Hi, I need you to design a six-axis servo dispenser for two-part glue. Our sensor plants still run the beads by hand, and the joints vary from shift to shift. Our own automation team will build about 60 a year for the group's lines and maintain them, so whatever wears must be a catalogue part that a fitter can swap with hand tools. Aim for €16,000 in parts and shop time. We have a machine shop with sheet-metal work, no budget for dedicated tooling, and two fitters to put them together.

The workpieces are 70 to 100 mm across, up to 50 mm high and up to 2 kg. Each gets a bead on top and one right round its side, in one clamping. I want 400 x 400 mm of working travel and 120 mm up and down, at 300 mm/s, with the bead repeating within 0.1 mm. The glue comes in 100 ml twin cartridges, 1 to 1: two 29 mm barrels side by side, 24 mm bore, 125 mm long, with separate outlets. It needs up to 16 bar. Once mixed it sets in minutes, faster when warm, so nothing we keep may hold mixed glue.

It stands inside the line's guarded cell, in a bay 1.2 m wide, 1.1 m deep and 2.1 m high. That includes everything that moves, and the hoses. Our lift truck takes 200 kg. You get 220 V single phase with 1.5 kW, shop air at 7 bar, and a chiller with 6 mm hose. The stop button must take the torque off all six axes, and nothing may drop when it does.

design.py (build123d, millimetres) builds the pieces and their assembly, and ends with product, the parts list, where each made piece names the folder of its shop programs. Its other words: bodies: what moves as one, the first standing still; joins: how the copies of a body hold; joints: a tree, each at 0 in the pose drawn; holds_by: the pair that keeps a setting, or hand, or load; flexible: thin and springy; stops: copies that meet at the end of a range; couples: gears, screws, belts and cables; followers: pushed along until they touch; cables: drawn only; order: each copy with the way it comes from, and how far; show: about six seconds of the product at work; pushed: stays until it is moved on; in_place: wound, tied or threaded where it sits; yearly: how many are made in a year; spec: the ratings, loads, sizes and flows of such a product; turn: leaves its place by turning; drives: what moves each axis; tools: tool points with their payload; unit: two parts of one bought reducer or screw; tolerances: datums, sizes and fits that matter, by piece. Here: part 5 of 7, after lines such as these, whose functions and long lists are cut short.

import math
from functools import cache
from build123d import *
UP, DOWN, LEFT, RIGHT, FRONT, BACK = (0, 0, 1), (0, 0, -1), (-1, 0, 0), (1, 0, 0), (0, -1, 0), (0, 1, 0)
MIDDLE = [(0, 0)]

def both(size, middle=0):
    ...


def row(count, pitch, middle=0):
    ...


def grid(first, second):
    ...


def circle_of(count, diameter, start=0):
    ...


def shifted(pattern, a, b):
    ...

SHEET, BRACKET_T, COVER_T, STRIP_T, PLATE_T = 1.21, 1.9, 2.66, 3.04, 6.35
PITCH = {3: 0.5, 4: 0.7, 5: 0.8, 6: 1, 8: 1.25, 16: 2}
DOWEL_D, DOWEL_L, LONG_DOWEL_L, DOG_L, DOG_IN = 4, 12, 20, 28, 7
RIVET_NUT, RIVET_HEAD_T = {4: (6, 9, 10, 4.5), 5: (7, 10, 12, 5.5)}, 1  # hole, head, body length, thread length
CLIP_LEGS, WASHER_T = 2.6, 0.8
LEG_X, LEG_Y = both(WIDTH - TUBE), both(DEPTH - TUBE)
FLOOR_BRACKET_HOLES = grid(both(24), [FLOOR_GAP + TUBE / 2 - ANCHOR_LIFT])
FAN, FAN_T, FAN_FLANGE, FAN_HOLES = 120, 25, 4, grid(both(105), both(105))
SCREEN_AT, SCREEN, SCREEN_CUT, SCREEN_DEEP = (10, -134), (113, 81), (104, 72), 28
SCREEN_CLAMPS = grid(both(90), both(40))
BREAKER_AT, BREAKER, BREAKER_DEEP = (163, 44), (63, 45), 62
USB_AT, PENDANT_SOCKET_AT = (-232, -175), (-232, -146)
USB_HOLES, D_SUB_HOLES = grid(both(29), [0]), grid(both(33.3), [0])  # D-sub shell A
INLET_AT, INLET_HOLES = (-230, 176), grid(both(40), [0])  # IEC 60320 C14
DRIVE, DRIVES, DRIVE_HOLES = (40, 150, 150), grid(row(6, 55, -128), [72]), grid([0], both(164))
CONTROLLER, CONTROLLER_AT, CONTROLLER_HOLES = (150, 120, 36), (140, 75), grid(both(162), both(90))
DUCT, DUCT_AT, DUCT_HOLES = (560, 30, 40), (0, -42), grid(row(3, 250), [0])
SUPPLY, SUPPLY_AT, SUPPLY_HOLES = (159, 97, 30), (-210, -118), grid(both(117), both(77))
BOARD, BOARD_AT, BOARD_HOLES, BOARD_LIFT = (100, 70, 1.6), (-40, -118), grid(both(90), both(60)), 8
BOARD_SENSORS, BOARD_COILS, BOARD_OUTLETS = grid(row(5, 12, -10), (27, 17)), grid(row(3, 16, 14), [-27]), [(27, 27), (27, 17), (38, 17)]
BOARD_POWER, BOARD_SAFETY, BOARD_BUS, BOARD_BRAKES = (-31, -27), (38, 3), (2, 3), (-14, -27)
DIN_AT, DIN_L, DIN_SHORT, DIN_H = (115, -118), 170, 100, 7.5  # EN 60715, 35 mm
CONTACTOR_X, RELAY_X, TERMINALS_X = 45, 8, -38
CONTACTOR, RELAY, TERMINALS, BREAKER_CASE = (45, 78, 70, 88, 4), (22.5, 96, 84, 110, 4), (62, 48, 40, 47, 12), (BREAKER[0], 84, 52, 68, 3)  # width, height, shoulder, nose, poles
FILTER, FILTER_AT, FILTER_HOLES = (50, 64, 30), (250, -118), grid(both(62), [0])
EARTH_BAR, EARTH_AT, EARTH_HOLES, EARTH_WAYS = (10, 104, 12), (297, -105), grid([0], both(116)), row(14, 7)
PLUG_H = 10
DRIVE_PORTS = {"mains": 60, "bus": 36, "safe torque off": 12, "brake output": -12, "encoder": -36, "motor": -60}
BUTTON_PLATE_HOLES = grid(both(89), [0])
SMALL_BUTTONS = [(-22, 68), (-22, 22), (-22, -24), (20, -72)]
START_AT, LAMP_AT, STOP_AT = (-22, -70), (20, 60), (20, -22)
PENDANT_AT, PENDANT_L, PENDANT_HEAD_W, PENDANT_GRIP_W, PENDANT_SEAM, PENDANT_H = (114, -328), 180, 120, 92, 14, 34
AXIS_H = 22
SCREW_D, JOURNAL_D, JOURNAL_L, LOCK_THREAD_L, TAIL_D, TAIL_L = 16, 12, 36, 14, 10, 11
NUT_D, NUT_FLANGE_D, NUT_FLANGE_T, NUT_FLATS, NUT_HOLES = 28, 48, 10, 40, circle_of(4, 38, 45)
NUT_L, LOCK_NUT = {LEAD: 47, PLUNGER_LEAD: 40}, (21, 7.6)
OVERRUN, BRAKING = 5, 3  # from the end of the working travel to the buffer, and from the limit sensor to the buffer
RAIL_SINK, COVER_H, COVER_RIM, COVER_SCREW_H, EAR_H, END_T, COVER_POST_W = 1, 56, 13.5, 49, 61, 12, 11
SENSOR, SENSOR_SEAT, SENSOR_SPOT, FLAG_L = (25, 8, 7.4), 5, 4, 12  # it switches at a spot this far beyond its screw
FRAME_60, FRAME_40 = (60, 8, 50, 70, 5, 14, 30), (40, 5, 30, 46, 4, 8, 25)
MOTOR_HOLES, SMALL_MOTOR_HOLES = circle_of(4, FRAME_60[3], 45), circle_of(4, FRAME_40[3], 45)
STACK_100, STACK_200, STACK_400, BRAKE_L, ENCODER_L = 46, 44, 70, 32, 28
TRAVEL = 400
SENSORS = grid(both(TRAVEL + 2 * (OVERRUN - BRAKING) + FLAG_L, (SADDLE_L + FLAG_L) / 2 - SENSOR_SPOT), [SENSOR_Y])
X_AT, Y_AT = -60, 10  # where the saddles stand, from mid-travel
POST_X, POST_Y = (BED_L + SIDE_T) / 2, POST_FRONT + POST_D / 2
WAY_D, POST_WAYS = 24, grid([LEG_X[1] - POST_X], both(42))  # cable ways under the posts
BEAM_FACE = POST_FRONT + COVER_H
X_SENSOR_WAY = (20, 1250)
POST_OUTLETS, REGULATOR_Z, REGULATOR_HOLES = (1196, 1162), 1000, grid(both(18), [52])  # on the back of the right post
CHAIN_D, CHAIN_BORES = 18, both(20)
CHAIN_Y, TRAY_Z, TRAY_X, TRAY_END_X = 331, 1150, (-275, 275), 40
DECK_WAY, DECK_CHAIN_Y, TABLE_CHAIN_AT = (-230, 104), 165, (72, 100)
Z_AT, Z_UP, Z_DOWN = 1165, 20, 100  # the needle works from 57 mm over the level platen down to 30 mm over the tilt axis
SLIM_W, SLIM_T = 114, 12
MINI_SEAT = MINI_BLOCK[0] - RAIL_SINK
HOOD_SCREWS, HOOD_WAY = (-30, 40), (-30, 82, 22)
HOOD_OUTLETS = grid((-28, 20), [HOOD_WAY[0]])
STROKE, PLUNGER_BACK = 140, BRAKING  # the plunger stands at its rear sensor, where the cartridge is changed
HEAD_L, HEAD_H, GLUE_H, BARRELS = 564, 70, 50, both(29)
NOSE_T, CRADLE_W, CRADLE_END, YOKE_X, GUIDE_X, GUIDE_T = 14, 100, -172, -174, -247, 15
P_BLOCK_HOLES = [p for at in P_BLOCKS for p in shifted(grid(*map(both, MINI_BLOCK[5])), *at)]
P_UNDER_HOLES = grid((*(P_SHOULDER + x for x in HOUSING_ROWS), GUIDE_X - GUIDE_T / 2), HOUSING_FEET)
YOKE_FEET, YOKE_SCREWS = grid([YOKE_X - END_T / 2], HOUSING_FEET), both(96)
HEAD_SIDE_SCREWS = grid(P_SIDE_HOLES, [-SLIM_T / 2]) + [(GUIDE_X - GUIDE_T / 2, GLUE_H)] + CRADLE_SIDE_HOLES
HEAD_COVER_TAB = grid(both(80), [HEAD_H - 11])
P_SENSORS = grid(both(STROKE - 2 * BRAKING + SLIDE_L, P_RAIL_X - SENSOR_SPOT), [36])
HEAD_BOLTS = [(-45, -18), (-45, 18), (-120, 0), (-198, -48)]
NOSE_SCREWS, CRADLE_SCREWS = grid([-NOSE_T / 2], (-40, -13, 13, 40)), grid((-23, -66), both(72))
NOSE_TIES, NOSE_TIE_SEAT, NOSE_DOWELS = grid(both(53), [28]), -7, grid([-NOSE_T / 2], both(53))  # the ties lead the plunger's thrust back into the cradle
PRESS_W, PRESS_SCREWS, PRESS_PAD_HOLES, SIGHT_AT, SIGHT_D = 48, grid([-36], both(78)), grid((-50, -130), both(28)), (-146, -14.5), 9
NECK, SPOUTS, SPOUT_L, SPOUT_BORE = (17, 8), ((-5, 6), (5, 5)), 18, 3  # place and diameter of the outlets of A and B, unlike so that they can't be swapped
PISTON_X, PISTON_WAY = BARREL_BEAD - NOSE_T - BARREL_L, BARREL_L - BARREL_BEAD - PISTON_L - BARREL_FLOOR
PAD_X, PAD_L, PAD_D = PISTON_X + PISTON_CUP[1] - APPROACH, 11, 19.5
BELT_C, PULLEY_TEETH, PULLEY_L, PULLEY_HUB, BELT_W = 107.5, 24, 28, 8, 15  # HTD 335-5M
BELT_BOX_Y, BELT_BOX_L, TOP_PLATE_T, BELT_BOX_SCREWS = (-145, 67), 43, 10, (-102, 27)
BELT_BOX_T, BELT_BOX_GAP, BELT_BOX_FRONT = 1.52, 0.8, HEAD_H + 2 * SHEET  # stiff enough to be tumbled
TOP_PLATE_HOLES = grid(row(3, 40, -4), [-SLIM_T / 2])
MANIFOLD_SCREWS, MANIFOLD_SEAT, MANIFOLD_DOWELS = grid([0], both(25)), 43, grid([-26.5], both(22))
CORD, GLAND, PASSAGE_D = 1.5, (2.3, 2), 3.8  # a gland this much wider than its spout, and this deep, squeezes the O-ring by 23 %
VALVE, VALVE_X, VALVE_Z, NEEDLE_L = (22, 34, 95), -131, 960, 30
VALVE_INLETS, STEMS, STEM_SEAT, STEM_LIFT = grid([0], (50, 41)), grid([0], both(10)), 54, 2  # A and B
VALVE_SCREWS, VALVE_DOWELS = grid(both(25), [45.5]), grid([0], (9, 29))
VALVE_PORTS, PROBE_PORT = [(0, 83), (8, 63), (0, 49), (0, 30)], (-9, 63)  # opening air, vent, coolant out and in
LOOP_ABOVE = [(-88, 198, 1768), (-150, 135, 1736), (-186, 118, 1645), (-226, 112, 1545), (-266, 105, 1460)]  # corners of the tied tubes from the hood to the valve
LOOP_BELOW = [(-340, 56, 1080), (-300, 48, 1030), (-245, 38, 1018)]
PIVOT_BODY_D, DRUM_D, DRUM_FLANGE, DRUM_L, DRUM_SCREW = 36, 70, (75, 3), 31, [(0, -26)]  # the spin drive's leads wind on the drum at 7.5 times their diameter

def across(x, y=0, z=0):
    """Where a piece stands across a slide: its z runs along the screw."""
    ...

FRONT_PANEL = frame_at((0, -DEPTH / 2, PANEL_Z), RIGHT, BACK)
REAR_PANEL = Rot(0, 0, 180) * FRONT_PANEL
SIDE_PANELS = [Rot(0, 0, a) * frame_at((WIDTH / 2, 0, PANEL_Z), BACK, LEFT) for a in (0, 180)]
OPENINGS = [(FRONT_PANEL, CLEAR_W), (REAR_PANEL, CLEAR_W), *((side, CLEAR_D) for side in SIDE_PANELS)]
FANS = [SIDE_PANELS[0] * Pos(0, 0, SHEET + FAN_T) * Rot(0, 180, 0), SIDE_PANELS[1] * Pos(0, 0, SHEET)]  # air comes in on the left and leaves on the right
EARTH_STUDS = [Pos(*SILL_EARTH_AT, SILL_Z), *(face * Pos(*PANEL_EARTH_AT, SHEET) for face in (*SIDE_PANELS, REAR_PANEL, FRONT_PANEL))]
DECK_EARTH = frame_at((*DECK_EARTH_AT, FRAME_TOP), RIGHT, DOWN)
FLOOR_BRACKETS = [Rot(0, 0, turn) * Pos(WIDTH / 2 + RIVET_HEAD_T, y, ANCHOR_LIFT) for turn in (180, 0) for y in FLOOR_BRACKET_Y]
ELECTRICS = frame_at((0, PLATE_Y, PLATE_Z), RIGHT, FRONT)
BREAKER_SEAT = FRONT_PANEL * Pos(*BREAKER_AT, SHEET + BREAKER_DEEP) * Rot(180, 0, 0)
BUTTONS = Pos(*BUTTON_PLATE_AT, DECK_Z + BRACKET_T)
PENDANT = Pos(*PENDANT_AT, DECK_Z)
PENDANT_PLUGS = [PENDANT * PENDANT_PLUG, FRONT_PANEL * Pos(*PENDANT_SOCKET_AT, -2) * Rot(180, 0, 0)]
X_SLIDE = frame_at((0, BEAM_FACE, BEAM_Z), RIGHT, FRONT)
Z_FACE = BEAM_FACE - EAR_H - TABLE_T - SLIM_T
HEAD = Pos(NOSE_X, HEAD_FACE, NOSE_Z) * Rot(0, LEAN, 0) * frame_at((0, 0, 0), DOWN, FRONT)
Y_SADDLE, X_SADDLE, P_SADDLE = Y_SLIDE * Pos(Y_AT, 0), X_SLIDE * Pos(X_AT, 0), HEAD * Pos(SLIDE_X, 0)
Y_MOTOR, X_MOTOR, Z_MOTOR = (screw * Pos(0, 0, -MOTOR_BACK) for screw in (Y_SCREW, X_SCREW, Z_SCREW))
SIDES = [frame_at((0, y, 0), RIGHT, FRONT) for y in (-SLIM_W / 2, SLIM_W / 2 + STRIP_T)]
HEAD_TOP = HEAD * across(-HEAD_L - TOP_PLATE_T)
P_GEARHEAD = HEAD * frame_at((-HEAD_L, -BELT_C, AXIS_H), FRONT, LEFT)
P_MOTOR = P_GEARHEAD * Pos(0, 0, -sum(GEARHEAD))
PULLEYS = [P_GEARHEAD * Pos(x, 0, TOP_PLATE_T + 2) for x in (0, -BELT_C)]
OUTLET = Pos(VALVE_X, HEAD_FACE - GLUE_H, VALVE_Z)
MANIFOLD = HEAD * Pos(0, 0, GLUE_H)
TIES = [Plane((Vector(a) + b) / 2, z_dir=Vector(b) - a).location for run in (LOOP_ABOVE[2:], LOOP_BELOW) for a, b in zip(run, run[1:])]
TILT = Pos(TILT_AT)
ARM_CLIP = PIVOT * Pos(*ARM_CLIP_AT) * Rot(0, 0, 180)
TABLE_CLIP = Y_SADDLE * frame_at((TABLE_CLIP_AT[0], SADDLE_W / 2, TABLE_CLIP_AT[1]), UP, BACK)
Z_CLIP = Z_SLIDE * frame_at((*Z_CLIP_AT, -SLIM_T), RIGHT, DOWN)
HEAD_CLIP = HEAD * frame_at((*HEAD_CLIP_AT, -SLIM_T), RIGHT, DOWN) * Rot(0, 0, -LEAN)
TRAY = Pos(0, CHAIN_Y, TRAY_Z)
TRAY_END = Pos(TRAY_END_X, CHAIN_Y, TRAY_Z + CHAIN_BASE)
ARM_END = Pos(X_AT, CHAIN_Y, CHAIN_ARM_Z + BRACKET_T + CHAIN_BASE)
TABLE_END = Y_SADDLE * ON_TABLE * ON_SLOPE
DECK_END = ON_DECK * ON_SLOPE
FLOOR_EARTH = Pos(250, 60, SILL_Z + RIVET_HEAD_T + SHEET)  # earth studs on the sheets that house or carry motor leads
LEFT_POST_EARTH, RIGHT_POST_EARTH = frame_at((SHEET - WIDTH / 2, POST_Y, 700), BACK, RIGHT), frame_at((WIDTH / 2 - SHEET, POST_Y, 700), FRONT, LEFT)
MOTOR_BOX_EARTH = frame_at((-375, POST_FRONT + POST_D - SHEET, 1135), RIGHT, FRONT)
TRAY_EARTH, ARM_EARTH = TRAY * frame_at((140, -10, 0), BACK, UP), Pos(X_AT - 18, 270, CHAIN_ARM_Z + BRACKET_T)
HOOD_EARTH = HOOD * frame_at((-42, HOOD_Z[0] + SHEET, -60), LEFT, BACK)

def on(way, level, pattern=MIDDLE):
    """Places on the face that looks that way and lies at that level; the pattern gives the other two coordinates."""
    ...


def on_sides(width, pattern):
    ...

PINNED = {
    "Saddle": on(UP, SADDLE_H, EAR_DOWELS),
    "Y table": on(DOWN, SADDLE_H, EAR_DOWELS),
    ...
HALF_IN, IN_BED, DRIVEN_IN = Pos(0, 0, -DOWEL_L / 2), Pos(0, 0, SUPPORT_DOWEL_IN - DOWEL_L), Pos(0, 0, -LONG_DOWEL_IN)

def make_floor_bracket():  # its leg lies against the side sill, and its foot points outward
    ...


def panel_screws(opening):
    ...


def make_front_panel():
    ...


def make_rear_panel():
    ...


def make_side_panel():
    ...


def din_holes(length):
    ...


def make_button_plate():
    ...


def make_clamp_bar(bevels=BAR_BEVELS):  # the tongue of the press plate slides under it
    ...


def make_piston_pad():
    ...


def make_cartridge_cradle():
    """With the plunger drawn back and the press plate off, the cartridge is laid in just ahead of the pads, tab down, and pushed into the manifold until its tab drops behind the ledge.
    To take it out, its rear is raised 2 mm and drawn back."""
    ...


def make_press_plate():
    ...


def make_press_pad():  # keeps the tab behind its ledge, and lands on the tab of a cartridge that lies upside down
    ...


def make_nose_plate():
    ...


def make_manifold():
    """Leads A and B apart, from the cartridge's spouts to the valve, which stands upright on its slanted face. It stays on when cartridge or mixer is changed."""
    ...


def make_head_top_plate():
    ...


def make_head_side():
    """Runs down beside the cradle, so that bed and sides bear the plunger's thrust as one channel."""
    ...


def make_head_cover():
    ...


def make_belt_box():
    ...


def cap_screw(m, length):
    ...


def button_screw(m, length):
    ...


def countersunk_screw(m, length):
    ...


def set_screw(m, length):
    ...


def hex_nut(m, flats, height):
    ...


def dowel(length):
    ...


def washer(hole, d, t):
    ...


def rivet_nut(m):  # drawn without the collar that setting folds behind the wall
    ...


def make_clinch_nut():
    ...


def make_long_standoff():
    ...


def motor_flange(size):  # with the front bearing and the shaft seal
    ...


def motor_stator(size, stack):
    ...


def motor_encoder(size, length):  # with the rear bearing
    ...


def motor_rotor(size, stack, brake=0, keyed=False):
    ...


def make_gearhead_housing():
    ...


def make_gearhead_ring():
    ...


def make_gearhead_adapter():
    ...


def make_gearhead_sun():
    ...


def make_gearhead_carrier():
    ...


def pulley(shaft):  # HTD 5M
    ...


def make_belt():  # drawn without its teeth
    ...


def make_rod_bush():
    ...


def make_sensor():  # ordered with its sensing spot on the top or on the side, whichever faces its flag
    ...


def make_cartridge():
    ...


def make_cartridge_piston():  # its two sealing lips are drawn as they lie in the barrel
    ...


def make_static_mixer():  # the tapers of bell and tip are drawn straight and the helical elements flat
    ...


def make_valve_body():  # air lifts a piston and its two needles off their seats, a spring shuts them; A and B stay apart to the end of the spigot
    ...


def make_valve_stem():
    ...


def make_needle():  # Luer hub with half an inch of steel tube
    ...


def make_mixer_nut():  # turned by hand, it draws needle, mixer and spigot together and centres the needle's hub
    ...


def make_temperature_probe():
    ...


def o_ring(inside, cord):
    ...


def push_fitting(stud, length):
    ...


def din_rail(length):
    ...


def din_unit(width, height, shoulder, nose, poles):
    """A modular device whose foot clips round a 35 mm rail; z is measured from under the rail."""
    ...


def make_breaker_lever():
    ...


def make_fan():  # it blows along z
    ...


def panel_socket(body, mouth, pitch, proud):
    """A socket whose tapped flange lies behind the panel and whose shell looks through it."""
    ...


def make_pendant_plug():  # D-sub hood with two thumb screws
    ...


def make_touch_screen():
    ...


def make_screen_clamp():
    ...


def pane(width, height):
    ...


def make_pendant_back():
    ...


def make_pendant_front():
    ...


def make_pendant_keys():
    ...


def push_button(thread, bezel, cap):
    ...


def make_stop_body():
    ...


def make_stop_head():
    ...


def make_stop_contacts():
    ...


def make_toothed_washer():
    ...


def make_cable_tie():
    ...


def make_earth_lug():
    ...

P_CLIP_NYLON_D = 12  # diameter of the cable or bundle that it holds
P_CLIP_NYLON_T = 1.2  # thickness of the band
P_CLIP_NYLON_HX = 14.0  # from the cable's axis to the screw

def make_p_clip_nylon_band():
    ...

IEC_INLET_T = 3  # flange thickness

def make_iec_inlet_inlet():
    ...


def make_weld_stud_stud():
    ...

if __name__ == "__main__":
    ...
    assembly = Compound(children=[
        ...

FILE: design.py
        *[HEAD * across(YOKE_X - END_T, y, GLUE_H) * make_rod_bush() for y in BARRELS],  # Rod bush
        *[HEAD * across(PAD_X - PAD_L, y, GLUE_H) * make_piston_pad() for y in BARRELS],  # Piston pad
        *[P_SADDLE * at * cap_screw(3, 10) for at in on(UP, MINI_SEAT + 6.5, P_BLOCK_HOLES)],  # Cap screw M3x10
        *[HEAD * at * cap_screw(5, 16) for at in on(DOWN, -6.5, P_UNDER_HOLES + YOKE_FEET)],  # Cap screw M5x16
        HEAD * SIDES[0] * make_head_side(),  # Head side-1
        HEAD * SIDES[1] * make_head_side(),  # Head side-2
        *[HEAD * at * make_sensor() for at in on(FRONT, SLIM_W / 2, P_SENSORS)],  # Sensor
        *[HEAD * at * Pos(0, 0, SENSOR_SEAT) * button_screw(3, 8) for at in on(FRONT, SLIM_W / 2, P_SENSORS)],  # Button screw M3x8
        *[HEAD * at * button_screw(4, 10) for at in on_sides(SLIM_W + 2 * STRIP_T, HEAD_SIDE_SCREWS)],  # Button screw M4x10
        HEAD_TOP * make_head_top_plate(),  # Head top plate-1
        *[HEAD_TOP * at * cap_screw(5, 16) for at in on(DOWN, 5, TOP_PLATE_HOLES)],  # Cap screw M5x16
        P_GEARHEAD * make_gearhead_housing(),  # Gearhead housing-1
        P_GEARHEAD * make_gearhead_ring(),  # Gearhead ring-1
        P_MOTOR * make_gearhead_adapter(),  # Gearhead adapter-1
        P_GEARHEAD * make_gearhead_carrier(),  # Gearhead carrier-1
        P_MOTOR * make_gearhead_sun(),  # Gearhead sun-1
        P_MOTOR * motor_flange(FRAME_60),  # Plunger motor flange-1
        P_MOTOR * motor_stator(FRAME_60, STACK_400),  # Plunger motor stator-1
        P_MOTOR * motor_encoder(FRAME_60, STACK_400),  # Plunger motor encoder-1
        P_MOTOR * motor_rotor(FRAME_60, STACK_400, keyed=True),  # Plunger motor rotor-1
        *[P_MOTOR * at * cap_screw(5, 16) for at in on(DOWN, -FRAME_60[1], MOTOR_HOLES)],  # Cap screw M5x16
        *[P_GEARHEAD * at * button_screw(5, 20) for at in on(UP, TOP_PLATE_T, MOTOR_HOLES)],  # Button screw M5x20
        PULLEYS[0] * pulley(14),  # Gearhead pulley-1
        PULLEYS[1] * pulley(TAIL_D),  # Screw pulley-1
        PULLEYS[0] * Pos(-BELT_C / 2, 0, (PULLEY_HUB + PULLEY_L) / 2) * make_belt(),  # Belt-1
        *[PULLEYS[0] * at * set_screw(5, 6) for at in on(BACK, 12, [(0, PULLEY_HUB / 2)])],  # Set screw M5x6
        *[PULLEYS[1] * at * set_screw(5, 6) for at in on(BACK, 10, [(0, PULLEY_HUB / 2)])],  # Set screw M5x6
        HEAD * Pos(0, 0, HEAD_H + SHEET) * Rot(180, 0, 0) * make_head_cover(),  # Head cover-1
        *[HEAD_TOP * Pos(x, y, TOP_PLATE_T + SHEET) * make_clinch_nut() for x, y in HEAD_COVER_TAB],  # Clinch nut
        *[HEAD * at * button_screw(4, 8) for at in on(UP, HEAD_H + SHEET, [(GUIDE_X - GUIDE_T / 2, 0)])],  # Button screw M4x8
        *[HEAD_TOP * at * cap_screw(4, 16) for at in on(DOWN, 0, HEAD_COVER_TAB)],  # Cap screw M4x16
        HEAD * across(-HEAD_L - BELT_BOX_L) * make_belt_box(),  # Belt box-1
        *[HEAD_TOP * at * button_screw(4, 8) for at in on(BACK, BELT_BOX_FRONT, grid(BELT_BOX_SCREWS, [TOP_PLATE_T / 2]))],  # Button screw M4x8
        *[HEAD * at * cap_screw(6, 16) for at in on(UP, -6, HEAD_BOLTS)],  # Cap screw M6x16
        HEAD * make_cartridge_cradle(),  # Cartridge cradle-1
        *[HEAD * at * cap_screw(5, 70) for at in on(UP, 60, CRADLE_SCREWS)],  # Cap screw M5x70
        HEAD * across(-NOSE_T, 0, GLUE_H) * make_cartridge(),  # Cartridge-1
        *[HEAD * across(PISTON_X, y, GLUE_H) * make_cartridge_piston() for y in BARRELS],  # Cartridge piston
        HEAD * across(0) * make_nose_plate(),  # Nose plate-1
        *[HEAD * at * cap_screw(5, 70) for at in on(UP, 62, NOSE_SCREWS)],  # Cap screw M5x70
        *[HEAD * across(0) * at * cap_screw(6, 20) for at in on(UP, NOSE_TIE_SEAT, NOSE_TIES)],  # Cap screw M6x20
        *[HEAD * at * HALF_IN * dowel(DOWEL_L) for at in PINNED["Head bed"]],  # Dowel
        *[MANIFOLD * at * HALF_IN * dowel(DOWEL_L) for at in PINNED["Manifold"]],  # Dowel
        MANIFOLD * make_manifold(),  # Manifold-1
        MANIFOLD * across(GLAND[1] / 2, SPOUTS[0][0]) * o_ring(SPOUTS[0][1], CORD),  # Spout seal A-1
        MANIFOLD * across(GLAND[1] / 2, SPOUTS[1][0]) * o_ring(SPOUTS[1][1], CORD),  # Spout seal B-1
        OUTLET * make_static_mixer(),  # Static mixer-1
        OUTLET * make_valve_body(),  # Valve body-1
        OUTLET * make_valve_stem(),  # Valve stem-1
        *[OUTLET * at * o_ring(4, CORD) for at in on(RIGHT, VALVE[0] / 2 - 0.6, VALVE_INLETS)],  # O ring
        OUTLET * make_needle(),  # Needle-1
        OUTLET * make_mixer_nut(),  # Mixer nut-1
        *[OUTLET * at * make_temperature_probe() for at in on(LEFT, -VALVE[0] / 2, [PROBE_PORT])],  # Temperature probe
        *[OUTLET * at * cap_screw(4, 30) for at in on(LEFT, -VALVE[0] / 2, VALVE_SCREWS)],  # Cap screw M4x30
        *[OUTLET * at * push_fitting(5, 4) for at in on(LEFT, -VALVE[0] / 2, VALVE_PORTS)],  # Push fitting
        *[HEAD * across(0, 0, GLUE_H) * at * cap_screw(4, 50) for at in on(UP, MANIFOLD_SEAT, MANIFOLD_SCREWS)],  # Cap screw M4x50
        HEAD * Pos(0, 0, HEAD_H) * make_press_pad(),  # Press pad-1
        HEAD * Pos(0, 0, HEAD_H) * make_press_plate(),  # Press plate-1
        *[HEAD * at * button_screw(4, 6) for at in on(UP, HEAD_H + BRACKET_T, PRESS_PAD_HOLES)],  # Button screw M4x6
        *[HEAD * at * button_screw(4, 10) for at in on(UP, HEAD_H + BRACKET_T, PRESS_SCREWS)],  # Button screw M4x10
        HEAD * Pos(YOKE_X - END_T / 2, 0, HEAD_H) * Rot(0, 0, 90) * make_clamp_bar(),  # Clamp bar-1
        *[HEAD * at * button_screw(4, 10) for at in on(UP, HEAD_H + 3.5, grid([YOKE_X - END_T / 2], YOKE_SCREWS))],  # Button screw M4x10
        *[at * make_cable_tie() for at in TIES[:2]],  # Cable tie
        *[at * make_cable_tie() for at in TIES[2:]],  # Cable tie
        # Controls and panels
        BUTTONS * Pos(0, 0, -BRACKET_T) * make_button_plate(),  # Button plate-1
        *[BUTTONS * Pos(x, y) * push_button(16, 19, 3.5) for x, y in SMALL_BUTTONS],  # Push button
        BUTTONS * Pos(*START_AT) * push_button(16, 19, 4),  # Start button-1
        *[BUTTONS * Pos(x, y, -BRACKET_T - 3) * hex_nut(16, 19, 3) for x, y in [*SMALL_BUTTONS, START_AT]],  # Button nut
        BUTTONS * Pos(*LAMP_AT) * push_button(22, 27, 10),  # Alarm lamp-1
        BUTTONS * Pos(*STOP_AT) * make_stop_body(),  # Emergency stop body-1
        BUTTONS * Pos(*STOP_AT) * make_stop_head(),  # Emergency stop head-1
        *[BUTTONS * Pos(x, y, -BRACKET_T - 5) * hex_nut(22, 27, 5) for x, y in (LAMP_AT, STOP_AT)],  # Fixing nut
        BUTTONS * Pos(*STOP_AT) * make_stop_contacts(),  # Emergency stop contacts-1
        *[BUTTONS * at * button_screw(4, 8) for at in on(UP, 0, BUTTON_PLATE_HOLES)],  # Button screw M4x8
        SIDE_PANELS[0] * make_side_panel(),  # Side panel-1
        EARTH_STUDS[1] * make_weld_stud_stud(),  # Weld stud-9
        EARTH_STUDS[1] * washer(6.4, 12, 1.6),  # Contact washer-9
        EARTH_STUDS[1] * Pos(0, 0, 1.6) * make_earth_lug(),  # Earth lug-10
        EARTH_STUDS[1] * Pos(0, 0, 2.6) * make_toothed_washer(),  # Toothed washer-10
        EARTH_STUDS[1] * Pos(0, 0, 3.1) * hex_nut(4, 7, 3.2),  # Earth nut-9
        FANS[0] * make_fan(),  # Fan-1
        *[SIDE_PANELS[0] * at * button_screw(4, 10) for at in on(DOWN, 0, FAN_HOLES)],  # Button screw M4x10
        *[SIDE_PANELS[0] * Pos(x, y, SHEET + FAN_FLANGE) * hex_nut(4, 7, 3.2) for x, y in FAN_HOLES],  # Fan nut
        SIDE_PANELS[1] * make_side_panel(),  # Side panel-2
        EARTH_STUDS[2] * make_weld_stud_stud(),  # Weld stud-10
        EARTH_STUDS[2] * washer(6.4, 12, 1.6),  # Contact washer-10
        EARTH_STUDS[2] * Pos(0, 0, 1.6) * make_earth_lug(),  # Earth lug-11
        EARTH_STUDS[2] * Pos(0, 0, 2.6) * make_toothed_washer(),  # Toothed washer-11
        EARTH_STUDS[2] * Pos(0, 0, 3.1) * hex_nut(4, 7, 3.2),  # Earth nut-10
        FANS[1] * make_fan(),  # Fan-2
        *[SIDE_PANELS[1] * at * button_screw(4, 10) for at in on(DOWN, 0, FAN_HOLES)],  # Button screw M4x10
        *[SIDE_PANELS[1] * Pos(x, y, SHEET + FAN_FLANGE) * hex_nut(4, 7, 3.2) for x, y in FAN_HOLES],  # Fan nut
        REAR_PANEL * make_rear_panel(),  # Rear panel-1
        EARTH_STUDS[3] * make_weld_stud_stud(),  # Weld stud-11
        EARTH_STUDS[3] * washer(6.4, 12, 1.6),  # Contact washer-11
        EARTH_STUDS[3] * Pos(0, 0, 1.6) * make_earth_lug(),  # Earth lug-12
        EARTH_STUDS[3] * Pos(0, 0, 2.6) * make_toothed_washer(),  # Toothed washer-12
        EARTH_STUDS[3] * Pos(0, 0, 3.1) * hex_nut(4, 7, 3.2),  # Earth nut-11
        REAR_PANEL * Pos(*INLET_AT) * Rot(180, 0, 0) * make_iec_inlet_inlet(),  # Mains inlet-1
        *[REAR_PANEL * Pos(*INLET_AT) * at * countersunk_screw(3, 8) for at in on(DOWN, -IEC_INLET_T - 0.16, INLET_HOLES)],  # Countersunk screw M3x8
        *[REAR_PANEL * Pos(*INLET_AT) * Pos(x, y, SHEET) * hex_nut(3, 5.5, 2.4) for x, y in INLET_HOLES],  # Inlet nut
        FRONT_PANEL * make_front_panel(),  # Front panel-1
        EARTH_STUDS[4] * make_weld_stud_stud(),  # Weld stud-12
        EARTH_STUDS[4] * washer(6.4, 12, 1.6),  # Contact washer-12
        EARTH_STUDS[4] * Pos(0, 0, 1.6) * make_earth_lug(),  # Earth lug-13
        EARTH_STUDS[4] * Pos(0, 0, 2.6) * make_toothed_washer(),  # Toothed washer-13
        EARTH_STUDS[4] * Pos(0, 0, 3.1) * hex_nut(4, 7, 3.2),  # Earth nut-12
        *[FRONT_PANEL * Pos(*BREAKER_AT, SHEET) * Pos(x, y) * make_weld_stud_stud() for x, y in din_holes(DIN_SHORT)],  # Weld stud
        *[FRONT_PANEL * Pos(*BREAKER_AT, SHEET) * Pos(x, y) * make_long_standoff() for x, y in din_holes(DIN_SHORT)],  # Long standoff
        BREAKER_SEAT * din_rail(DIN_SHORT),  # Breaker rail-1
        BREAKER_SEAT * din_unit(*BREAKER_CASE),  # Circuit breaker-1
        BREAKER_SEAT * Pos(0, 0, BREAKER_CASE[3]) * make_breaker_lever(),  # Breaker lever-1
        *[BREAKER_SEAT * at * button_screw(4, 8) for at in on(DOWN, 0, din_holes(DIN_SHORT))],  # Button screw M4x8
        FRONT_PANEL * Pos(*SCREEN_AT) * make_touch_screen(),  # Touch screen-1
        FRONT_PANEL * Pos(*SCREEN_AT, -4) * pane(84, 56),  # Touch screen glass-1
        *[FRONT_PANEL * Pos(*SCREEN_AT) * Rot(0, 0, turn) * make_screen_clamp() for turn in (0, 180)],  # Screen clamp
        *[FRONT_PANEL * Pos(*SCREEN_AT) * at * button_screw(3, 6) for at in on(UP, SCREEN_DEEP + 2, SCREEN_CLAMPS)],  # Button screw M3x6
        FRONT_PANEL * Pos(*USB_AT, SHEET) * panel_socket((16, 8, 25), (12.5, 5, 8), 29, 0.5),  # USB socket-1
        FRONT_PANEL * Pos(*PENDANT_SOCKET_AT, SHEET) * panel_socket((25.6, 9, 12), (24, 7, 4), 33.3, 2),  # Pendant socket-1
        *[FRONT_PANEL * at * button_screw(3, 6) for at in on(DOWN, 0, shifted(USB_HOLES, *USB_AT) + shifted(D_SUB_HOLES, *PENDANT_SOCKET_AT))],  # Button screw M3x6
        *[face * at * button_screw(5, 8) for face, width in OPENINGS for at in on(DOWN, 0, panel_screws(width))],  # Button screw M5x8
        PENDANT * make_pendant_back(),  # Pendant back-1
        PENDANT * make_pendant_front(),  # Pendant front-1
        PENDANT * make_pendant_keys(),  # Pendant keys-1
        PENDANT * Pos(0, 144, PENDANT_H - 2) * pane(80, 42),  # Pendant display-1
        *[at * make_pendant_plug() for at in PENDANT_PLUGS],  # Pendant plug
        # The upper clip of the plunger's leads
        Z_CLIP * Pos(-P_CLIP_NYLON_HX, 0) * make_p_clip_nylon_band(),  # Cable clip-4
        Z_CLIP * Pos(0, 0, CLIP_LEGS) * washer(4.3, 9, WASHER_T),  # Clip washer-4
        *[Z_CLIP * at * button_screw(4, 10) for at in on(UP, CLIP_LEGS + WASHER_T)],  # Button screw M4x10
        # Floor brackets
        *[bracket * at * rivet_nut(5) for bracket in FLOOR_BRACKETS for at in on(RIGHT, -RIVET_HEAD_T, FLOOR_BRACKET_HOLES)],  # Rivet nut M5
        *[bracket * make_floor_bracket() for bracket in FLOOR_BRACKETS],  # Floor bracket
        *[bracket * at * button_screw(5, 20) for bracket in FLOOR_BRACKETS for at in on(RIGHT, PLATE_T, FLOOR_BRACKET_HOLES)],  # Button screw M5x20
    ])


# The product

def copies(piece, first, last):
    return [f"{piece}-{k}" for k in range(first, last + 1)]


def put(names, way, travel):
    return {"put": names, "from": way, "travel": travel}


def point(frame, x=0, y=0, z=0):
    return [round(c, 4) for c in (frame * Pos(x, y, z)).position]


def heading(frame, way):
    return [round(c, 9) for c in (frame * Pos(way)).position - frame.position]


def thread(m, places, depth, male=False, pitch=None):
    return [{"male": male, "d": m, "pitch": pitch or PITCH[m], "from": point(at), "to": point(at, z=-depth)} for at in places]


def reamed(places, d=DOWEL_D):
    return [{"at": point(at, z=-3), "d": d, "size": "H7", "position": 0.04} for at in places]


def made(material, finish, *names, **more):
    return {name: {"folder": name.lower().replace(" ", "_"), "material": material, "finish": finish, **more} for name in names}


def bought(article, *parts):
    """The pieces of one bought article: name, material, finish, grams, and threads if it has any."""
    return {name: {"bought": article, "material": material, "finish": finish, "grams": grams, **({"threads": more[0]} if more else {})} for name, material, finish, grams, *more in parts}


def servo(axis, article, flange_g, stator_g, rotor_g, encoder_g, brake_g=0):
    parts = [("flange", "aluminium", BLACK, flange_g), ("stator", "electrical steel", "aluminium", stator_g), ("rotor", "steel", "bright steel", rotor_g),
             ("encoder", "pa6", "black plastic", encoder_g), ("brake", "steel", BLACK, brake_g)]
    return bought(article, *[(f"{axis} motor {part}", *rest) for part, *rest in parts if rest[-1]])


def screw_and_nut(axis, lead, length):
    return bought(f"ball screw and nut 16 x {lead}, thread {length:.0f} long",
                  (f"{axis} ball screw", "bearing steel", "bright steel", round(1.45 * length + 48), thread(SCREW_D, on(DOWN, 0), length, True, lead) + thread(JOURNAL_D, on(DOWN, -JOURNAL_L), LOCK_THREAD_L, True, 1)),
                  (f"{axis} ball nut", "bearing steel", "grey steel", 241, thread(SCREW_D, on(UP, NUT_FLANGE_T), NUT_L[lead] + NUT_FLANGE_T, False, lead)))


def slide(name, on_body, moves, frame, span):
    return {"name": name, "type": "slide", "on": on_body, "moves": moves, "at": point(frame, z=AXIS_H), "axis": heading(frame, RIGHT), "range": span}


def hinge(name, on_body, moves, frame, span=None):
    return {"name": name, "type": "hinge", "on": on_body, "moves": moves, "at": point(frame), "axis": heading(frame, UP), **({"range": span} if span else {})}


HEAD_DOWN, HEAD_UP, HEAD_RIGHT, HEAD_LEFT = (heading(HEAD, way) for way in (RIGHT, LEFT, BACK, FRONT))
# From buffer to buffer; the working travel of 400 x 400 x 120 lies between the limit sensors
X_RANGE, Y_RANGE = (both(TRAVEL + 2 * OVERRUN, -at) for at in (X_AT, Y_AT))
Z_RANGE, P_RANGE = (-Z_UP - OVERRUN, Z_DOWN + OVERRUN), (-PLUNGER_BACK, STROKE - PLUNGER_BACK)
GEARHEAD_RATIO, TILT_RATIO, SPIN_RATIO = 5, 50, 10
PAINT, PANEL_PAINT, BLACK, BRIGHT = "#cdcec6 paint", "#c4c2c4 paint", "#1c1c24 paint", "aluminium"
LEGS = ["Front leg-1", "Front leg-2", "Rear leg-1", "Rear leg-2"]
TAB_LEGS = [0, 1, 1, 0, 3, 2, 2, 3, 1, 3, 3, 1, 2, 0, 0, 2]
BALL_SCREWS = ["Long ball screw-1", "Long ball screw-2", "Z ball screw-1", "Plunger ball screw-1"]
PLUNGER = [*copies("Buffer", 5, 8), *copies("Button screw M5x20", 19, 22), *copies("Cap screw M3x10", 7, 22), *copies("Mini rail block", 5, 8), *copies("Piston pad", 1, 2),
           "Plunger ball nut-1", "Plunger slide-1", *copies("Push rod", 1, 2)]
LONG_DOWELS = [(copies("Long dowel", 1, 2), "Slide bed-1"), (copies("Long dowel", 3, 4), "Left post-1"), (copies("Long dowel", 5, 6), "Right post-1"), (copies("Long dowel", 15, 16), "Z bed-1"),
               (copies("Long dowel", 7, 8) + copies("Long dowel", 11, 12), "Post foot-1"), (copies("Long dowel", 9, 10) + copies("Long dowel", 13, 14), "Post foot-2")]
PISTONS = [(f"piston {part}", f"Cartridge piston-{k + 1}", f"Piston pad-{k + 1}") for k, part in enumerate("ab")]

# Cables and tubes. A route is a list of corners (body, place, free); tied corners bend at 4.5 diameters, free ones as widely as they can

def via(body, *places, free=False):
    return [(body, Vector(p), free) for p in places]


def port(body, frame, place, way, straight=30):
    """The last straight of a lead, into a plug that looks that way."""
    return via(body, (frame * Pos(Vector(place) + Vector(way) * straight)).position, (frame * Pos(place)).position)


def lane(trunk, offset):
    """The corners of one lead of a bundle."""
    ways = [(b[1] - a[1]).normalized() for a, b in zip(trunk, trunk[1:])]
    aside, corners = Plane((0, 0, 0), z_dir=ways[0]).from_local_coords(offset), []
    for (body, place, free), before, after in zip(trunk, ways[:1] + ways, ways + ways[-1:]):
        mitre = aside.dot(after) / (1 + before.dot(after))
        corners.append((body, place + aside - before * mitre, free))
        aside -= (before + after) * mitre
    return corners


def cable(d, finish, route):
    stations = [(route[0][0], route[0][1], route[1][1] - route[0][1])]
    for k, (last, (body, place, free), following) in enumerate(zip(route, route[1:], route[2:])):
        before, after = place - last[1], following[1] - place
        room = min(before.length * (1 if k == 0 else 0.5), after.length * (1 if k == len(route) - 3 else 0.5))
        reach = room if free else min(room, 4.5 * d * math.tan(math.radians(before.get_angle(after)) / 2))
        for neighbour, way, side in ((last, before, -1), (following, after, 1)):
            at = place + way.normalized() * side * reach
            if neighbour[0] == body and (at - stations[-1][1]).length > 1 and (at - route[-1][1]).length > 1:
                stations.append((body, at, way))
    stations.append((route[-1][0], route[-1][1], route[-1][1] - route[-2][1]))
    return {"d": d, "finish": finish, "through": [[body, [round(c, 2) for c in at], [round(c, 4) for c in way.normalized()]] for body, at, way in stations]}


def terminal(unit_at, x, y, height):
    return Vector(unit_at[0] + x, unit_at[1] + y, height)

def on_board(at):
    return terminal(BOARD_AT, *at, BOARD_LIFT + BOARD[2])


def on_drive(axis, plug, x=0):
    return terminal(DRIVES[AXES.index(axis)], x, DRIVE_PORTS[plug], DRIVE[2] + PLUG_H)


def on_controller(x, side):
    return terminal(CONTROLLER_AT, x, 45 * side, CONTROLLER[2] + PLUG_H)


def on_rail(size, middle, pole, side):
    width, height, shoulder, _, poles = size
    return terminal(DIN_AT, row(poles, width / poles, middle)[pole], side * (height / 2 - 7), shoulder)


def on_supply(y):
    return terminal(SUPPLY_AT, SUPPLY[0] / 2 - 9, y, 18)


def on_plate(*places):
    return via("frame", *[(ELECTRICS * Pos(p)).position for p in places])


def link(d, finish, start, end, over=24):
    """A short bow from one terminal of the mounting plate to another."""
    height = max(start.Z, end.Z) + over
    return cable(d, finish, on_plate(start, (start.X, start.Y, height), (end.X, end.Y, height), end))


def ducted(d, finish, start, end, k):
    """A wire between two terminals, in lane k of the duct."""
    y, height = grid(row(3, 7, DUCT_AT[1]), row(4, 6, 18))[k]
    first, second = ([t, (t.X, t.Y, max(t.Z, DUCT[2]) + 20), (t.X, y, max(t.Z, DUCT[2]) + 20), (t.X, y, height)] for t in (start, end))
    return cable(d, finish, on_plate(*first, *reversed(second)))


def harness(d, finish, start, corners):
    """From a terminal of the mounting plate forward, up to a bundle."""
    at, first = (ELECTRICS * Pos(start)).position, corners[0][1]
    return cable(d, finish, via("frame", at, (at.X, first.Y, at.Z), (at.X, first.Y, first.Z)) + corners[1:])


def power_plug(body, frame, size, stack, way, straight=30):
    return port(body, frame * Pos(size[0] / 2 + 6, 8, 9 - size[1] - stack), [a * b for a, b in zip(way, (5, 6, 9))], way, straight)


def encoder_plug(body, frame, size, length, way, straight=30):
    return power_plug(body, frame * Pos(0, -16, -22), size, length, way, straight)


def sensor_lead(body, at, straight=12):
    return port(body, at, (8 - SENSOR[0], 0, SENSOR[2] / 2), LEFT, straight)


def right_post_trunk(k):
    """Up the right post, along the tray and round the X chain to the carriage."""
    x, y, bore_y, tray, arm = LEG_X[1], POST_Y + POST_WAYS[k][1], CHAIN_Y + CHAIN_BORES[k], TRAY_END.position.Z, ARM_END.position.Z
    plane, level, turn = 90 - 20 * k, 505 - 25 * k, POST_OUTLETS[k]
    return (via("frame", (0, plane, level), (x, plane, level), (x, y, level), (x, y, 700), (x, y - 12 * k, turn), (x, 346, turn), (220, bore_y, turn), (120, bore_y, tray), (X_LOOP, bore_y, tray), (X_LOOP - 55, bore_y, tray))
            + via("x carriage", (X_LOOP - 55, bore_y, arm), (X_LOOP, bore_y, arm), (X_AT + 54, bore_y, arm), (X_AT + 54, bore_y, arm + 60 + 25 * k)))


def deck_trunk(k):
    """Through the deck and round the Y chain to the table."""
    start, end = (DECK_END * Pos(0, CHAIN_BORES[k])).position, (TABLE_END * Pos(0, -CHAIN_BORES[k])).position
    plane, level, x, y = 30 + 20 * k, 520 + 20 * k, start.X, DECK_WAY[1] + 3 - 8 * k
    return (via("frame", (0, plane, level), (x, plane, level), (x, y, level), (x, y, start.Z), (x, Y_LOOP, start.Z), (x, Y_LOOP + 50, start.Z))
            + via("y carriage", (end.X, Y_LOOP + 50, end.Z), (end.X, Y_LOOP, end.Z), (end.X, end.Y - 85 + 30 * k, end.Z)))


def looped(trunk):
    """The two corners at which a trunk passes from one body to the next are free."""
    return [(body, place, free or any(other[0] != body for other in trunk[max(k - 1, 0):k + 2])) for k, (body, place, free) in enumerate(trunk)]


def into_hood(x, top):
    return via("x carriage", (X_AT + x, HOOD_WAY_Y, 1490), (X_AT + x, HOOD_WAY_Y, top))


def through_clip(clip, along):
    return point(clip, -P_CLIP_NYLON_HX, along, P_CLIP_NYLON_D / 2 + P_CLIP_NYLON_T)


def to_head(trunk, offset, k):
    """Lead k from the X chain's end up to the clip on the Z bed, and in a free bow through the clip on the back of the head."""
    return lane(trunk, offset) + lane(Z_LOOP, CLIPPED[k])


def to_cradle(trunk, offset, k):
    """Lead k through the table's clip, a hanging loop, half a turn on the drum and the cradle's clip."""
    end = trunk[-1][1]
    return lane(trunk[:-1] + via("y carriage", (end.X, 115, end.Z)), offset) + lane(TILT_LOOP, CLIPPED[k])


def earth(k, *corners):
    """From way k of the earth bar."""
    start = terminal(EARTH_AT, 0, EARTH_WAYS[k], EARTH_BAR[2])
    return cable(SIGNAL_D, EARTH_WIRE, on_plate(start, start + Vector(0, 0, 50)) + [corner for run in corners for corner in run])


def on_lug(frame, straight=40):
    return port("frame", frame, (0, -13, 5), UP, straight)


def on_stud(stud, straight=12, body="frame"):
    return port(body, stud, (0, -13, 6.6), UP, straight)


def valve_port(k):
    return port("z carriage", OUTLET, (-VALVE[0] / 2 - 19, *VALVE_PORTS[k]), LEFT, 22)


AXES = ["x", "y", "tilt", "spin", "z", "plunger"]
SHEATH, GREY, BLUE, BROWN, GREEN = "#16141f rubber", "grey rubber", "blue rubber", "brown rubber", "#5fcf70 plastic"
EARTH_WIRE = "green and yellow rubber"
POWER_D, ENCODER_D, COIL_D, SIGNAL_D, HOSE_D = 6, 5, 4, 3, 6
LANES, FOUR, THIN = circle_of(6, 11) + MIDDLE, circle_of(4, 8.4), circle_of(3, 4.6)
HOSE_LANES, WIRE_LANES = circle_of(3, 11), circle_of(3, 8.4, 60) + circle_of(3, 14.6, 60)
COOLANT, PROBE, VENT_LANE = ((4.4, 0), (-4.4, 0)), (0, -3.6), (0, 4.2)
CLIPPED = [(-2.8, 0), (3, 0), (0.7, 4), (0.7, -4)]
X_LOOP, Y_LOOP, HOOD_WAY_Y = -180, 300, Z_FACE - HOOD_WAY[0]
MOTOR_TRUNK, HOSE_TRUNK, SIGNAL_TRUNK, ROTARY_TRUNK = (looped(trunk(k)) for trunk in (right_post_trunk, deck_trunk) for k in (0, 1))
LEFT_TRUNK = via("frame", (0, 110, 500), (LEG_X[0], 110, 500), (LEG_X[0], POST_Y + POST_WAYS[1][1], 500), (LEG_X[0], POST_Y + POST_WAYS[1][1], 1000), (LEG_X[0] - 4, 274, 1060))
Y_TRUNK = via("frame", (-200, 100, 556), (-78, 100, 556), (-78, -243, 530), (-78, -243, 580))
Z_LOOP = (via("x carriage", through_clip(Z_CLIP, 60), through_clip(Z_CLIP, -110)) + via("x carriage", through_clip(Z_CLIP, -225), free=True)
          + via("z carriage", through_clip(HEAD_CLIP, -85), free=True) + via("z carriage", through_clip(HEAD_CLIP, 30)))
WRAP_R = (DRUM_D + ENCODER_D) / 2 + 3
TILT_LOOP = (via("y carriage", through_clip(TABLE_CLIP, 50), through_clip(TABLE_CLIP, -14)) + via("y carriage", (-130, -70, 596), (-140, -128, 630), (-138, -92, 700), (-92, -18, 735), free=True)
             + via("cradle", point(TILT, -WRAP_R, -92, WRAP_R), point(TILT, WRAP_R, -79, WRAP_R), free=True) + via("cradle", through_clip(ARM_CLIP, -10), through_clip(ARM_CLIP, 32)))
HEAD_LOOP = into_hood(HOOD_OUTLETS[0][0], 1694) + via("x carriage", *LOOP_ABOVE, free=True) + via("z carriage", *LOOP_BELOW, free=True)
AIR_LOOP = (via("x carriage", (-235, 124, 1513), (-300, 122, 1445), (-335, 115, 1370), free=True) + via("z carriage", (-290, 68, 1118), (-225, 45, 1062), free=True))
VENT_LOOP = (via("x carriage", (X_AT + HOOD_OUTLETS[1][0], HOOD_WAY_Y, 1716)) + via("x carriage", (-40, HOOD_WAY_Y, 1830), (-102, 188, 1876), (-162, 165, 1822), free=True)
             + lane(HEAD_LOOP, VENT_LANE)[4:])
PENDANT_LOOP = via("frame", (122, -400, 440), (134, -390, 322), (154, -380, 235), (156, -372, 110), (158, -322, 52), (204, -316, 6), (200, -414, 36), (126, -402, 33), (54, -335, 16), (-31, -330, 34),
                   (-105, -365, 84), (-165, -370, 115), (-214, -385, 280), (-196, -405, 405), free=True)
X_SENSOR_RUN = [(BEAM_FACE - SENSOR[2] / 2, X_SENSOR_WAY[1]), (POST_Y + X_SENSOR_WAY[0], X_SENSOR_WAY[1])]
BREAKER_IN, BREAKER_OUT = (port("frame", BREAKER_SEAT, (-10, way[1] * BREAKER_CASE[1] / 2, 25), way, 65) for way in (BACK, FRONT))
BUTTON_BACKS = [(*at, -30) for at in (*SMALL_BUTTONS[:-1], START_AT)]
EARTH_SLACK = [[], [(270, 150, 145), (150, 0, 145)], [(200, 130, 145), (-150, 60, 145)], [(260, 120, 190), (170, 120, 175)], [(180, 150, 150), (-220, 0, 145)]]  # each panel can be set down beside the cabinet
CORES = [(-2, "red rubber"), (2, "black rubber")]


def from_rear(x, y, inside, straight):
    return port("frame", REAR_PANEL, (x, y, inside), UP, straight)[::-1]


def from_tray(at):
    return port("frame", TRAY, (*at, 8), UP, 22)[::-1]


# Rails. Mains 220 V, 6.8 A (1.5 kW): inlet, breaker C10, filter; from there the 24 V supply, and by the contactor and the terminals the six drives.
#   24 V, 6.5 A from the supply (2.9 A used): controller 0.4 A, with screen, pendant and buttons 0.4 A; safety relay and contactor coil 0.4 A; interface board 1.7 A.
#   24 V safe, 1.1 A: from the board through a contact of the safety relay back to the board's three switches.
# Motors X, Y and tilt (1.6 A, 5 A peak), Z and plunger (2.8 A, 8.5 A peak), spin (1 A, 3 A peak): each its own drive, by a 4 x 0.75 mm2 lead (spin: 6 x 0.34, highly flexible, two of them for its brake); each encoder to that drive by a screened lead.
# Brakes of Z, tilt and spin (0.3 A each) and the valve's solenoid (0.13 A): the board's three switches, by 2 x 0.5 mm2. Spin's brake shares tilt's switch, by way of its motor's lead,
#   as both axes are switched on and off together. The switches of Z and tilt follow those drives' brake outputs,
#   and a 30 V clamp across the coil lets it close in about 20 ms. Fans (0.17 A each) and temperature controller: the board's outlets.
#   Inlet, sensors, outlets, coils, safety contact and brake outputs each have a plug of their own kind, so that no lead fits a socket with another pin-out.
# Earth: from the inlet to the earth bar, and from there a wire each to frame, deck, floor, the four panels, both post covers, X motor box, chain tray,
#   chain arm with Z hood, and the drives' terminals; the motors by their leads.
# Ten sensors (both ends of X, Y, Z and plunger, home of tilt and spin): the board's sockets, and by its bus lead the controller's inputs; the air's pressure switch to the controller.
#   The tilt encoder counts its turns without power, so that axis never searches for home; its sensor only checks the zero.
# Stop button: two channels to the safety relay. At once, an instant contact opens the safe rail, so that all three brakes close and the valve shuts, and the signal contact has the controller stop
#   and hold every axis. After 0.3 s the two delayed contacts open both safe torque off channels of all six drives, and the first of them the contactor too. The contactor's mirror contact lies in the reset loop, so a welded contactor allows no restart.
#   The small button in front of it resets the relay. Leads with several cores are drawn as one, and without their ties inside the cabinet
CABLES = [
    # mains and earth
    cable(7, GREY, from_rear(INLET_AT[0] + 7, INLET_AT[1] + 2, 24, 570) + via("frame", (224, -243, 404)) + BREAKER_IN),
    harness(7, GREY, terminal(FILTER_AT, 0, -23, FILTER[2] + PLUG_H), via("frame", (0, 200, 155), (FILTER_AT[0], -230, 155)) + BREAKER_OUT),
    earth(0, port("frame", REAR_PANEL, (INLET_AT[0], INLET_AT[1] - 2, 24), UP, 70)),
    *[earth(1 + k, via("frame", *corners), on_stud(stud, straight)) for k, (stud, straight, corners) in enumerate(zip(EARTH_STUDS, (40, 60, 60, 95, 60), EARTH_SLACK))],
    earth(6, on_plate(on_rail(TERMINALS, TERMINALS_X, 11, -1) + Vector(0, -45, 90), on_rail(TERMINALS, TERMINALS_X, 11, -1) + Vector(0, 0, 80), on_rail(TERMINALS, TERMINALS_X, 11, -1))),
    earth(7, on_lug(DECK_EARTH, 120)),
    earth(8, on_stud(FLOOR_EARTH, 60)),
    earth(9, via("frame", (280, 118, 490)), lane(LEFT_TRUNK, (7, 0))[1:3], via("frame", (LEG_X[0], POST_Y + 15, 640)), on_stud(LEFT_POST_EARTH)),
    earth(10, via("frame", (280, 104, 490)), lane(LEFT_TRUNK, (-7, 0))[1:], via("frame", (-326, 278, 1122)), on_stud(MOTOR_BOX_EARTH, 20)),
    earth(11, lane(HOSE_TRUNK, (0, 7.5))[1:3], via("frame", (LEG_X[1], POST_Y + 14, 640)), on_stud(RIGHT_POST_EARTH)),
    earth(12, lane(HOSE_TRUNK, (0, -7.5))[1:7], on_stud(TRAY_EARTH)),
    earth(13, lane(HOSE_TRUNK, WIRE_LANES[5])[1:], on_stud(ARM_EARTH, 60, "x carriage")),
    cable(SIGNAL_D, EARTH_WIRE, on_stud(ARM_EARTH, 40, "x carriage")[::-1] + into_hood(-36, 1560) + on_stud(HOOD_EARTH, 14, "x carriage")),
    ducted(5, BROWN, terminal(FILTER_AT, -9, 23, FILTER[2] + PLUG_H), on_rail(CONTACTOR, CONTACTOR_X, 2, 1), 0),
    ducted(5, BROWN, terminal(FILTER_AT, 9, 23, FILTER[2] + PLUG_H), on_supply(30), 4),
    link(5, BROWN, on_rail(CONTACTOR, CONTACTOR_X, 2, -1), on_rail(TERMINALS, TERMINALS_X, 3, -1), 45),
    *[ducted(4, BROWN, on_rail(TERMINALS, TERMINALS_X, 5 - k, 1), on_drive(axis, "mains") + Vector(-7, 0, 0), (1, 5, 8, 9, 2, 6)[k]) for k, axis in enumerate(AXES)],
    # 24 V, stop circuit and bus
    link(4, BLUE, on_supply(-27), on_board(BOARD_POWER)),
    ducted(4, BLUE, on_supply(0) + Vector(-5, 0, 0), on_controller(-58, -1), 10),
    ducted(4, BLUE, on_supply(-13) + Vector(5, 0, 0), on_rail(RELAY, RELAY_X, 0, 1), 3),
    link(SIGNAL_D, BLUE, on_rail(RELAY, RELAY_X, 3, 1), on_rail(CONTACTOR, CONTACTOR_X, 3, 1)),
    link(SIGNAL_D, BLUE, on_rail(RELAY, RELAY_X, 0, -1), on_board(BOARD_SAFETY)),
    link(SIGNAL_D, BLUE, on_rail(RELAY, RELAY_X, 1, -1), on_rail(CONTACTOR, CONTACTOR_X, 0, -1), 34),
    link(SIGNAL_D, BLUE, on_rail(RELAY, RELAY_X, 2, 1), on_controller(-10, -1), 40),
    link(4, BLUE, on_rail(RELAY, RELAY_X, 1, 1), on_drive(AXES[-1], "safe torque off", 6), 30),
    *[link(4, BLUE, on_drive(first, "safe torque off", 6), on_drive(second, "safe torque off", 0), 14) for first, second in zip(AXES, AXES[1:])],
    *[ducted(SIGNAL_D, BLUE, on_drive(axis, "brake output", 7), on_board(BOARD_BRAKES) + Vector(x, 0, 0), k) for axis, x, k in (("tilt", -2.5, 7), ("z", 2.5, 11))],
    ducted(SIGNAL_D, SHEATH, on_drive("spin", "motor", -2), on_board(BOARD_COILS[0]) + Vector(6, 0, 0), 0),  # the brake's two cores of the spin motor's lead
    link(6, GREY, on_board(BOARD_BUS), on_controller(-40, -1), 130),
    link(4, GREY, on_controller(-58, 1), on_drive(AXES[-1], "bus", 4), 20),
    *[link(4, GREY, on_drive(first, "bus", 4), on_drive(second, "bus", -1), 18) for first, second in zip(AXES, AXES[1:])],
    harness(5, GREY, on_rail(RELAY, RELAY_X, 2, -1), via("frame", (0, 10, 450), (263, 10, 450)) + port("frame", BUTTONS, (*STOP_AT, -47), DOWN, 90)),
    # buttons, lamp, screen, sockets, fans and pendant
    *[harness(SIGNAL_D, GREY, on_controller(8 + 10 * k, 1), via("frame", (0, 200, 535), (CONTROLLER_AT[0] + 8 + 10 * k, -90, 535)) + port("frame", BUTTONS, back, DOWN, 23)) for k, back in enumerate(BUTTON_BACKS)],
    harness(SIGNAL_D, GREY, on_rail(RELAY, RELAY_X, 3, -1), via("frame", (0, 0, 440), (255, -140, 440)) + port("frame", BUTTONS, (*SMALL_BUTTONS[-1], -30), DOWN, 110)),
    *[harness(5, GREY, on_controller(x, 1), via("frame", (0, 220, 545), (CONTROLLER_AT[0] + x, -120, 545)) + port("frame", FRONT_PANEL, (*at, deep), UP, 45))
      for x, at, deep in ((-14, SCREEN_AT, SCREEN_DEEP), (-28, PENDANT_SOCKET_AT, SHEET + 12), (-42, USB_AT, SHEET + 25))],
    *[harness(2, colour, on_controller(58 + x, 1), via("frame", (0, 200, 535), (CONTROLLER_AT[0] + 58 + x, -90, 535)) + port("frame", BUTTONS, (LAMP_AT[0] + x, LAMP_AT[1], -30), DOWN, 23)) for x, colour in CORES],
    *[harness(2, colour, on_board(outlet) + Vector(0.6 * x, 0, 0), via("frame", (0, 170 + x, 200), (point(side, z=60 + x)[0], 170 + x, 200)) + port("frame", fan, (x, FAN / 2, FAN_T - 2), BACK, 50 + x))
      for side, fan, outlet in zip(SIDE_PANELS, FANS, BOARD_OUTLETS[1:]) for x, colour in CORES],
    cable(7, "#e39a14 rubber", port("frame", PENDANT_PLUGS[0], (0, 0, 36), UP, 36)[::-1] + PENDANT_LOOP + port("frame", PENDANT_PLUGS[1], (0, 0, 36), UP, 40)),
    # X and Y
    harness(POWER_D, SHEATH, on_drive("x", "motor", 4), lane(LEFT_TRUNK, FOUR[0]) + via("frame", (-326, 274, 1243)) + power_plug("frame", X_MOTOR, FRAME_60, STACK_200, RIGHT, 34)),
    harness(ENCODER_D, SHEATH, on_drive("x", "encoder", -2), lane(LEFT_TRUNK, FOUR[2]) + via("frame", (-326, 278, 1204)) + encoder_plug("frame", X_MOTOR, FRAME_60, STACK_200, FRONT, 47)),
    *[harness(SIGNAL_D, SHEATH, on_board(BOARD_SENSORS[k]), lane(LEFT_TRUNK, FOUR[1 + 2 * k]) + via("frame", (-320, X_SENSOR_RUN[1][0] + aside, X_SENSOR_WAY[1]), (x - 60, X_SENSOR_RUN[1][0] + aside, X_SENSOR_WAY[1]), (x - 42, *X_SENSOR_RUN[0]))
              + sensor_lead("frame", X_SLIDE * Pos(x, y), 8)) for k, ((x, y), aside) in enumerate(zip(SENSORS, both(4)))],
    harness(POWER_D, SHEATH, on_drive("y", "motor", 4), lane(Y_TRUNK, FOUR[0]) + power_plug("frame", Y_MOTOR, FRAME_60, STACK_200, UP, 56)),
